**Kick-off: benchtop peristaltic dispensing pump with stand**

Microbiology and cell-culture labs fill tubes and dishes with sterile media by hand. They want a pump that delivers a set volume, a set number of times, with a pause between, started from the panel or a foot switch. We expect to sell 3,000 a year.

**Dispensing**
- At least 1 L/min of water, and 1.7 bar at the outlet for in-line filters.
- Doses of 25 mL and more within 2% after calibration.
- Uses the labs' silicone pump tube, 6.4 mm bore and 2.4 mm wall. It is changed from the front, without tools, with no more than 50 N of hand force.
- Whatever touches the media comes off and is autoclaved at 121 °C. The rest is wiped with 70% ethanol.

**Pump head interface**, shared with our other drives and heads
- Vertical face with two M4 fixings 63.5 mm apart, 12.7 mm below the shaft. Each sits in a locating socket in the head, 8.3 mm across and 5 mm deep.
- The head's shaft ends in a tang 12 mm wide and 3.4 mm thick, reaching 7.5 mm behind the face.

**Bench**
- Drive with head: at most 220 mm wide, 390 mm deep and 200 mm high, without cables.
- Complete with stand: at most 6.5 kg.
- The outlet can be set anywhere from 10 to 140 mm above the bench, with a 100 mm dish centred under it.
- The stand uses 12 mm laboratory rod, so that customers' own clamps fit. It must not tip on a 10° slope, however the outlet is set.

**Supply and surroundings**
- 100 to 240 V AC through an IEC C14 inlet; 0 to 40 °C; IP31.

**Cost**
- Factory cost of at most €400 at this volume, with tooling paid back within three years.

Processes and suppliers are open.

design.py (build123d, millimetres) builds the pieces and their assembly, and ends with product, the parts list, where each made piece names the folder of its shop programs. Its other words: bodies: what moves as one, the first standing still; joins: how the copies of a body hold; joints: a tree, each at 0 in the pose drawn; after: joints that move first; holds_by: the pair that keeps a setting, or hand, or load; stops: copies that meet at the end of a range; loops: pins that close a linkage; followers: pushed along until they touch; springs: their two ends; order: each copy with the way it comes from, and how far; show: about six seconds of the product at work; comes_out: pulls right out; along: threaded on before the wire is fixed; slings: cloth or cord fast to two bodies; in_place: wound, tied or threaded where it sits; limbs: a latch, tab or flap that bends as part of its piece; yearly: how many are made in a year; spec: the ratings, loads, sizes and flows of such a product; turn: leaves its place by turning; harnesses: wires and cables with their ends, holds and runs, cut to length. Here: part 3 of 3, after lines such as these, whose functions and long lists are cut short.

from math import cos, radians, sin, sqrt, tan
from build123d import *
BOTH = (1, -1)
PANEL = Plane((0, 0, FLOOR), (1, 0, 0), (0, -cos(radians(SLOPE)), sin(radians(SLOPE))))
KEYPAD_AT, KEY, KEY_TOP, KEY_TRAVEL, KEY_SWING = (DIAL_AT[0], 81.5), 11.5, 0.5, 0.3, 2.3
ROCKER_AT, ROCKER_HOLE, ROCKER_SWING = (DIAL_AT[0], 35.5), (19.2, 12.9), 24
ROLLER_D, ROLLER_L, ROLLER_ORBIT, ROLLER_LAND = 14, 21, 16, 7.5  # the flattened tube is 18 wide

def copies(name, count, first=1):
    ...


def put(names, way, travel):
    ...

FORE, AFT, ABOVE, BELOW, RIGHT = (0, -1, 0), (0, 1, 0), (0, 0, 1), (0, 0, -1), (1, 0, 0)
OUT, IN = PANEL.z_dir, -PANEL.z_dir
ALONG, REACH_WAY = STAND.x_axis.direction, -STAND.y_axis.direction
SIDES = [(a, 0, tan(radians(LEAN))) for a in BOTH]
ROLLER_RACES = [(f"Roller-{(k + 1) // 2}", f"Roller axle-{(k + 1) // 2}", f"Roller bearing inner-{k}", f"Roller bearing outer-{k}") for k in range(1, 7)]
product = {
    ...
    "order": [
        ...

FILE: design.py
        {"group": "motor", "steps": [
            {"put": ["Motor bracket-1"]}, put(["Motor-1", "Motor shaft-1"], AFT, 30), put(copies("Motor washer", 4), AFT, 55), put(copies("Motor screw", 4), AFT, 65),
            put("Coupling-1", FORE, 20), put("Coupling screw-1", ABOVE, 12), put("Slider-1", FORE, 12), put(copies("Spacer", 2), FORE, 10)]},
        put("@motor", ABOVE, 150), put(copies("Bracket screw", 4), BELOW, 10),
        put("Power supply-1", ABOVE, 150), put(copies("Supply screw", 2), BELOW, 10),
        put("Driver board-1", ABOVE, 150), put(copies("Driver screw", 4), ABOVE, 10),
        put("Fan-1", FORE, 30), put(copies("Fan screw", 4), AFT, 25), put(copies("Fan nut", 4), FORE, 30),
        put("Mains inlet-1", AFT, 30), put(copies("Inlet screw", 2), AFT, 14), put(copies("Inlet nut", 2), FORE, 30),
        put("Foot switch socket-1", AFT, 15), put("Socket nut-1", FORE, 30), put("Earth washer-2", FORE, 30), put("Earth nut-2", FORE, 30), put("Earth washer-3", AFT, 10), put("Earth screw-1", AFT, 10),
        {"group": "case", "steps": [
            {"put": ["Case-1"]}, *[put(f"Case insert-{k}", way, 5) for k, way in enumerate(SIDES, 1)],
            put("Window-1", OUT, 5), put("Panel film-1", OUT, 5), put("Head gasket-1", FORE, 5), put(["Mains switch-1", "Rocker-1"], OUT, 20),
            {"group": "control", "steps": [
                {"put": ["Control board-1"]}, *[put([f"Key switch-{k}", f"Key plunger-{k}"], OUT, 5) for k in (1, 2, 3, 4)],
                put(["Encoder-1", "Encoder shaft-1"], OUT, 5), put(copies("Display spacer", 4), OUT, 5), put("Display-1", OUT, 10),
                put(copies("Display screw", 4), OUT, 12), put(copies("Display nut", 4), IN, 5), put("Encoder seal-1", OUT, 20), put("Keypad-1", OUT, 12)]},
            put("@control", IN, 30), put(copies("Board screw", 6), IN, 12), put("Knob-1", OUT, 15), put("Knob screw-1", -PANEL.y_dir, 6)]},
        put("@case", FORE, 290), *[put(copies("Case screw", 2, k), way, 10) for k, way in zip((1, 3), SIDES)],
        {"group": "head", "steps": [
            {"put": ["Head body-1"]},
            {"group": "rotor", "steps": [
                {"put": ["Rotor shaft-1"]}, put("Rotor disc-1", AFT, 30),
                *[step for (roller, axle, *back), (_, _, *front) in zip(ROLLER_RACES[::2], ROLLER_RACES[1::2]) for step in (
                    {"group": roller, "steps": [{"put": [roller]}, put(back, AFT, 6), put(axle, FORE, 22), put(front, FORE, 8)]}, put("@" + roller, FORE, 40))],
                put("Rotor disc-2", FORE, 20),
                put(["Shaft bearing inner-1", "Shaft bearing outer-1"], AFT, 26), put(["Shaft bearing inner-2", "Shaft bearing outer-2"], FORE, 15)]},
            put("@rotor", FORE, 40),
            {"group": "block", "steps": [
                {"put": ["Pressure block-1"]},
                {"group": "lever", "steps": [{"put": ["Camshaft-1"]}, put("Lever-1", RIGHT, 12), put("Lever handle-1", RIGHT, 12)]},
                put("@lever", FORE, 35), put("Cam-1", AFT, 10), put(copies("Retainer", 2), FORE, 16), put(copies("Retainer spring", 2), FORE, 16),
                put("Block face-1", FORE, 15), put("Block label-1", FORE, 5)]},
            put("@block", FORE, 50), put(copies("Slide bush", 4), AFT, 20), put(copies("Slide screw", 4), AFT, 42),
            put("Head front-1", FORE, 30), put("Head back-1", AFT, 20), put(copies("Front screw", 2), AFT, 40), put("Front label-1", FORE, 5)]},
        put("@head", FORE, 15),
        *[step for k in (1, 2) for step in (
            {"group": f"thumb screw {k}", "steps": [{"put": [f"Thumb screw-{k}"]}, put(f"Thumb cap-{k}", FORE, 10)]}, put(f"@thumb screw {k}", FORE, 70))],
        {"group": "stand", "steps": [
            {"put": ["Foot-1"]}, put(copies("Foot pad", 3), BELOW, 5), put("Upright-1", ABOVE, 20), put("Cross clamp-1", ABOVE, 50),
            {"group": "arm", "steps": [
                {"put": ["Nozzle holder-1"]}, put("Holder insert-1", -ALONG, 6), put("Arm-1", -REACH_WAY, 15), put("Holder pin-1", ALONG, 15),
                {"group": "nozzle", "steps": [{"put": ["Nozzle-1"]}, put("Collar-1", ABOVE, 35)]}, put("@nozzle", BELOW, 30), put("Holder screw-1", ALONG, 20)]},
            put("@arm", REACH_WAY, 45),
            *[step for k, a in zip((1, 2), BOTH) for step in (
                {"group": f"clamp screw {k}", "steps": [{"put": [f"Clamp bolt-{k}"]}, put(f"Clamp knob-{k}", ALONG * -a, 10)]}, put(f"@clamp screw {k}", ALONG * -a, 12))]]},
        put("@stand", RIGHT, 50),
        {"put": ["Tube-1"], "in_place": "threaded"},  # laid in from the front with the block raised, and pushed on the barb
    ],
    "show": [
        {"move": {"lever": 180}, "seconds": 1.2}, {"move": {"lever": 0}, "seconds": 1.2}, {"move": {"rocker": ROCKER_SWING}, "seconds": 0.3}, {"light": True, "seconds": 0.2},
        {"move": {"knob": 120}, "seconds": 0.6}, {"move": {"key 4": KEY_SWING}, "seconds": 0.2}, {"move": {"key 4": 0}, "seconds": 0.2},
        {"move": {"rotor": 720, **{f"roller {k}": -720 * (2 * ROLLER_ORBIT + ROLLER_D) / ROLLER_D for k in (1, 2, 3)}}, "seconds": 2.5, "steady": True},
    ],
}
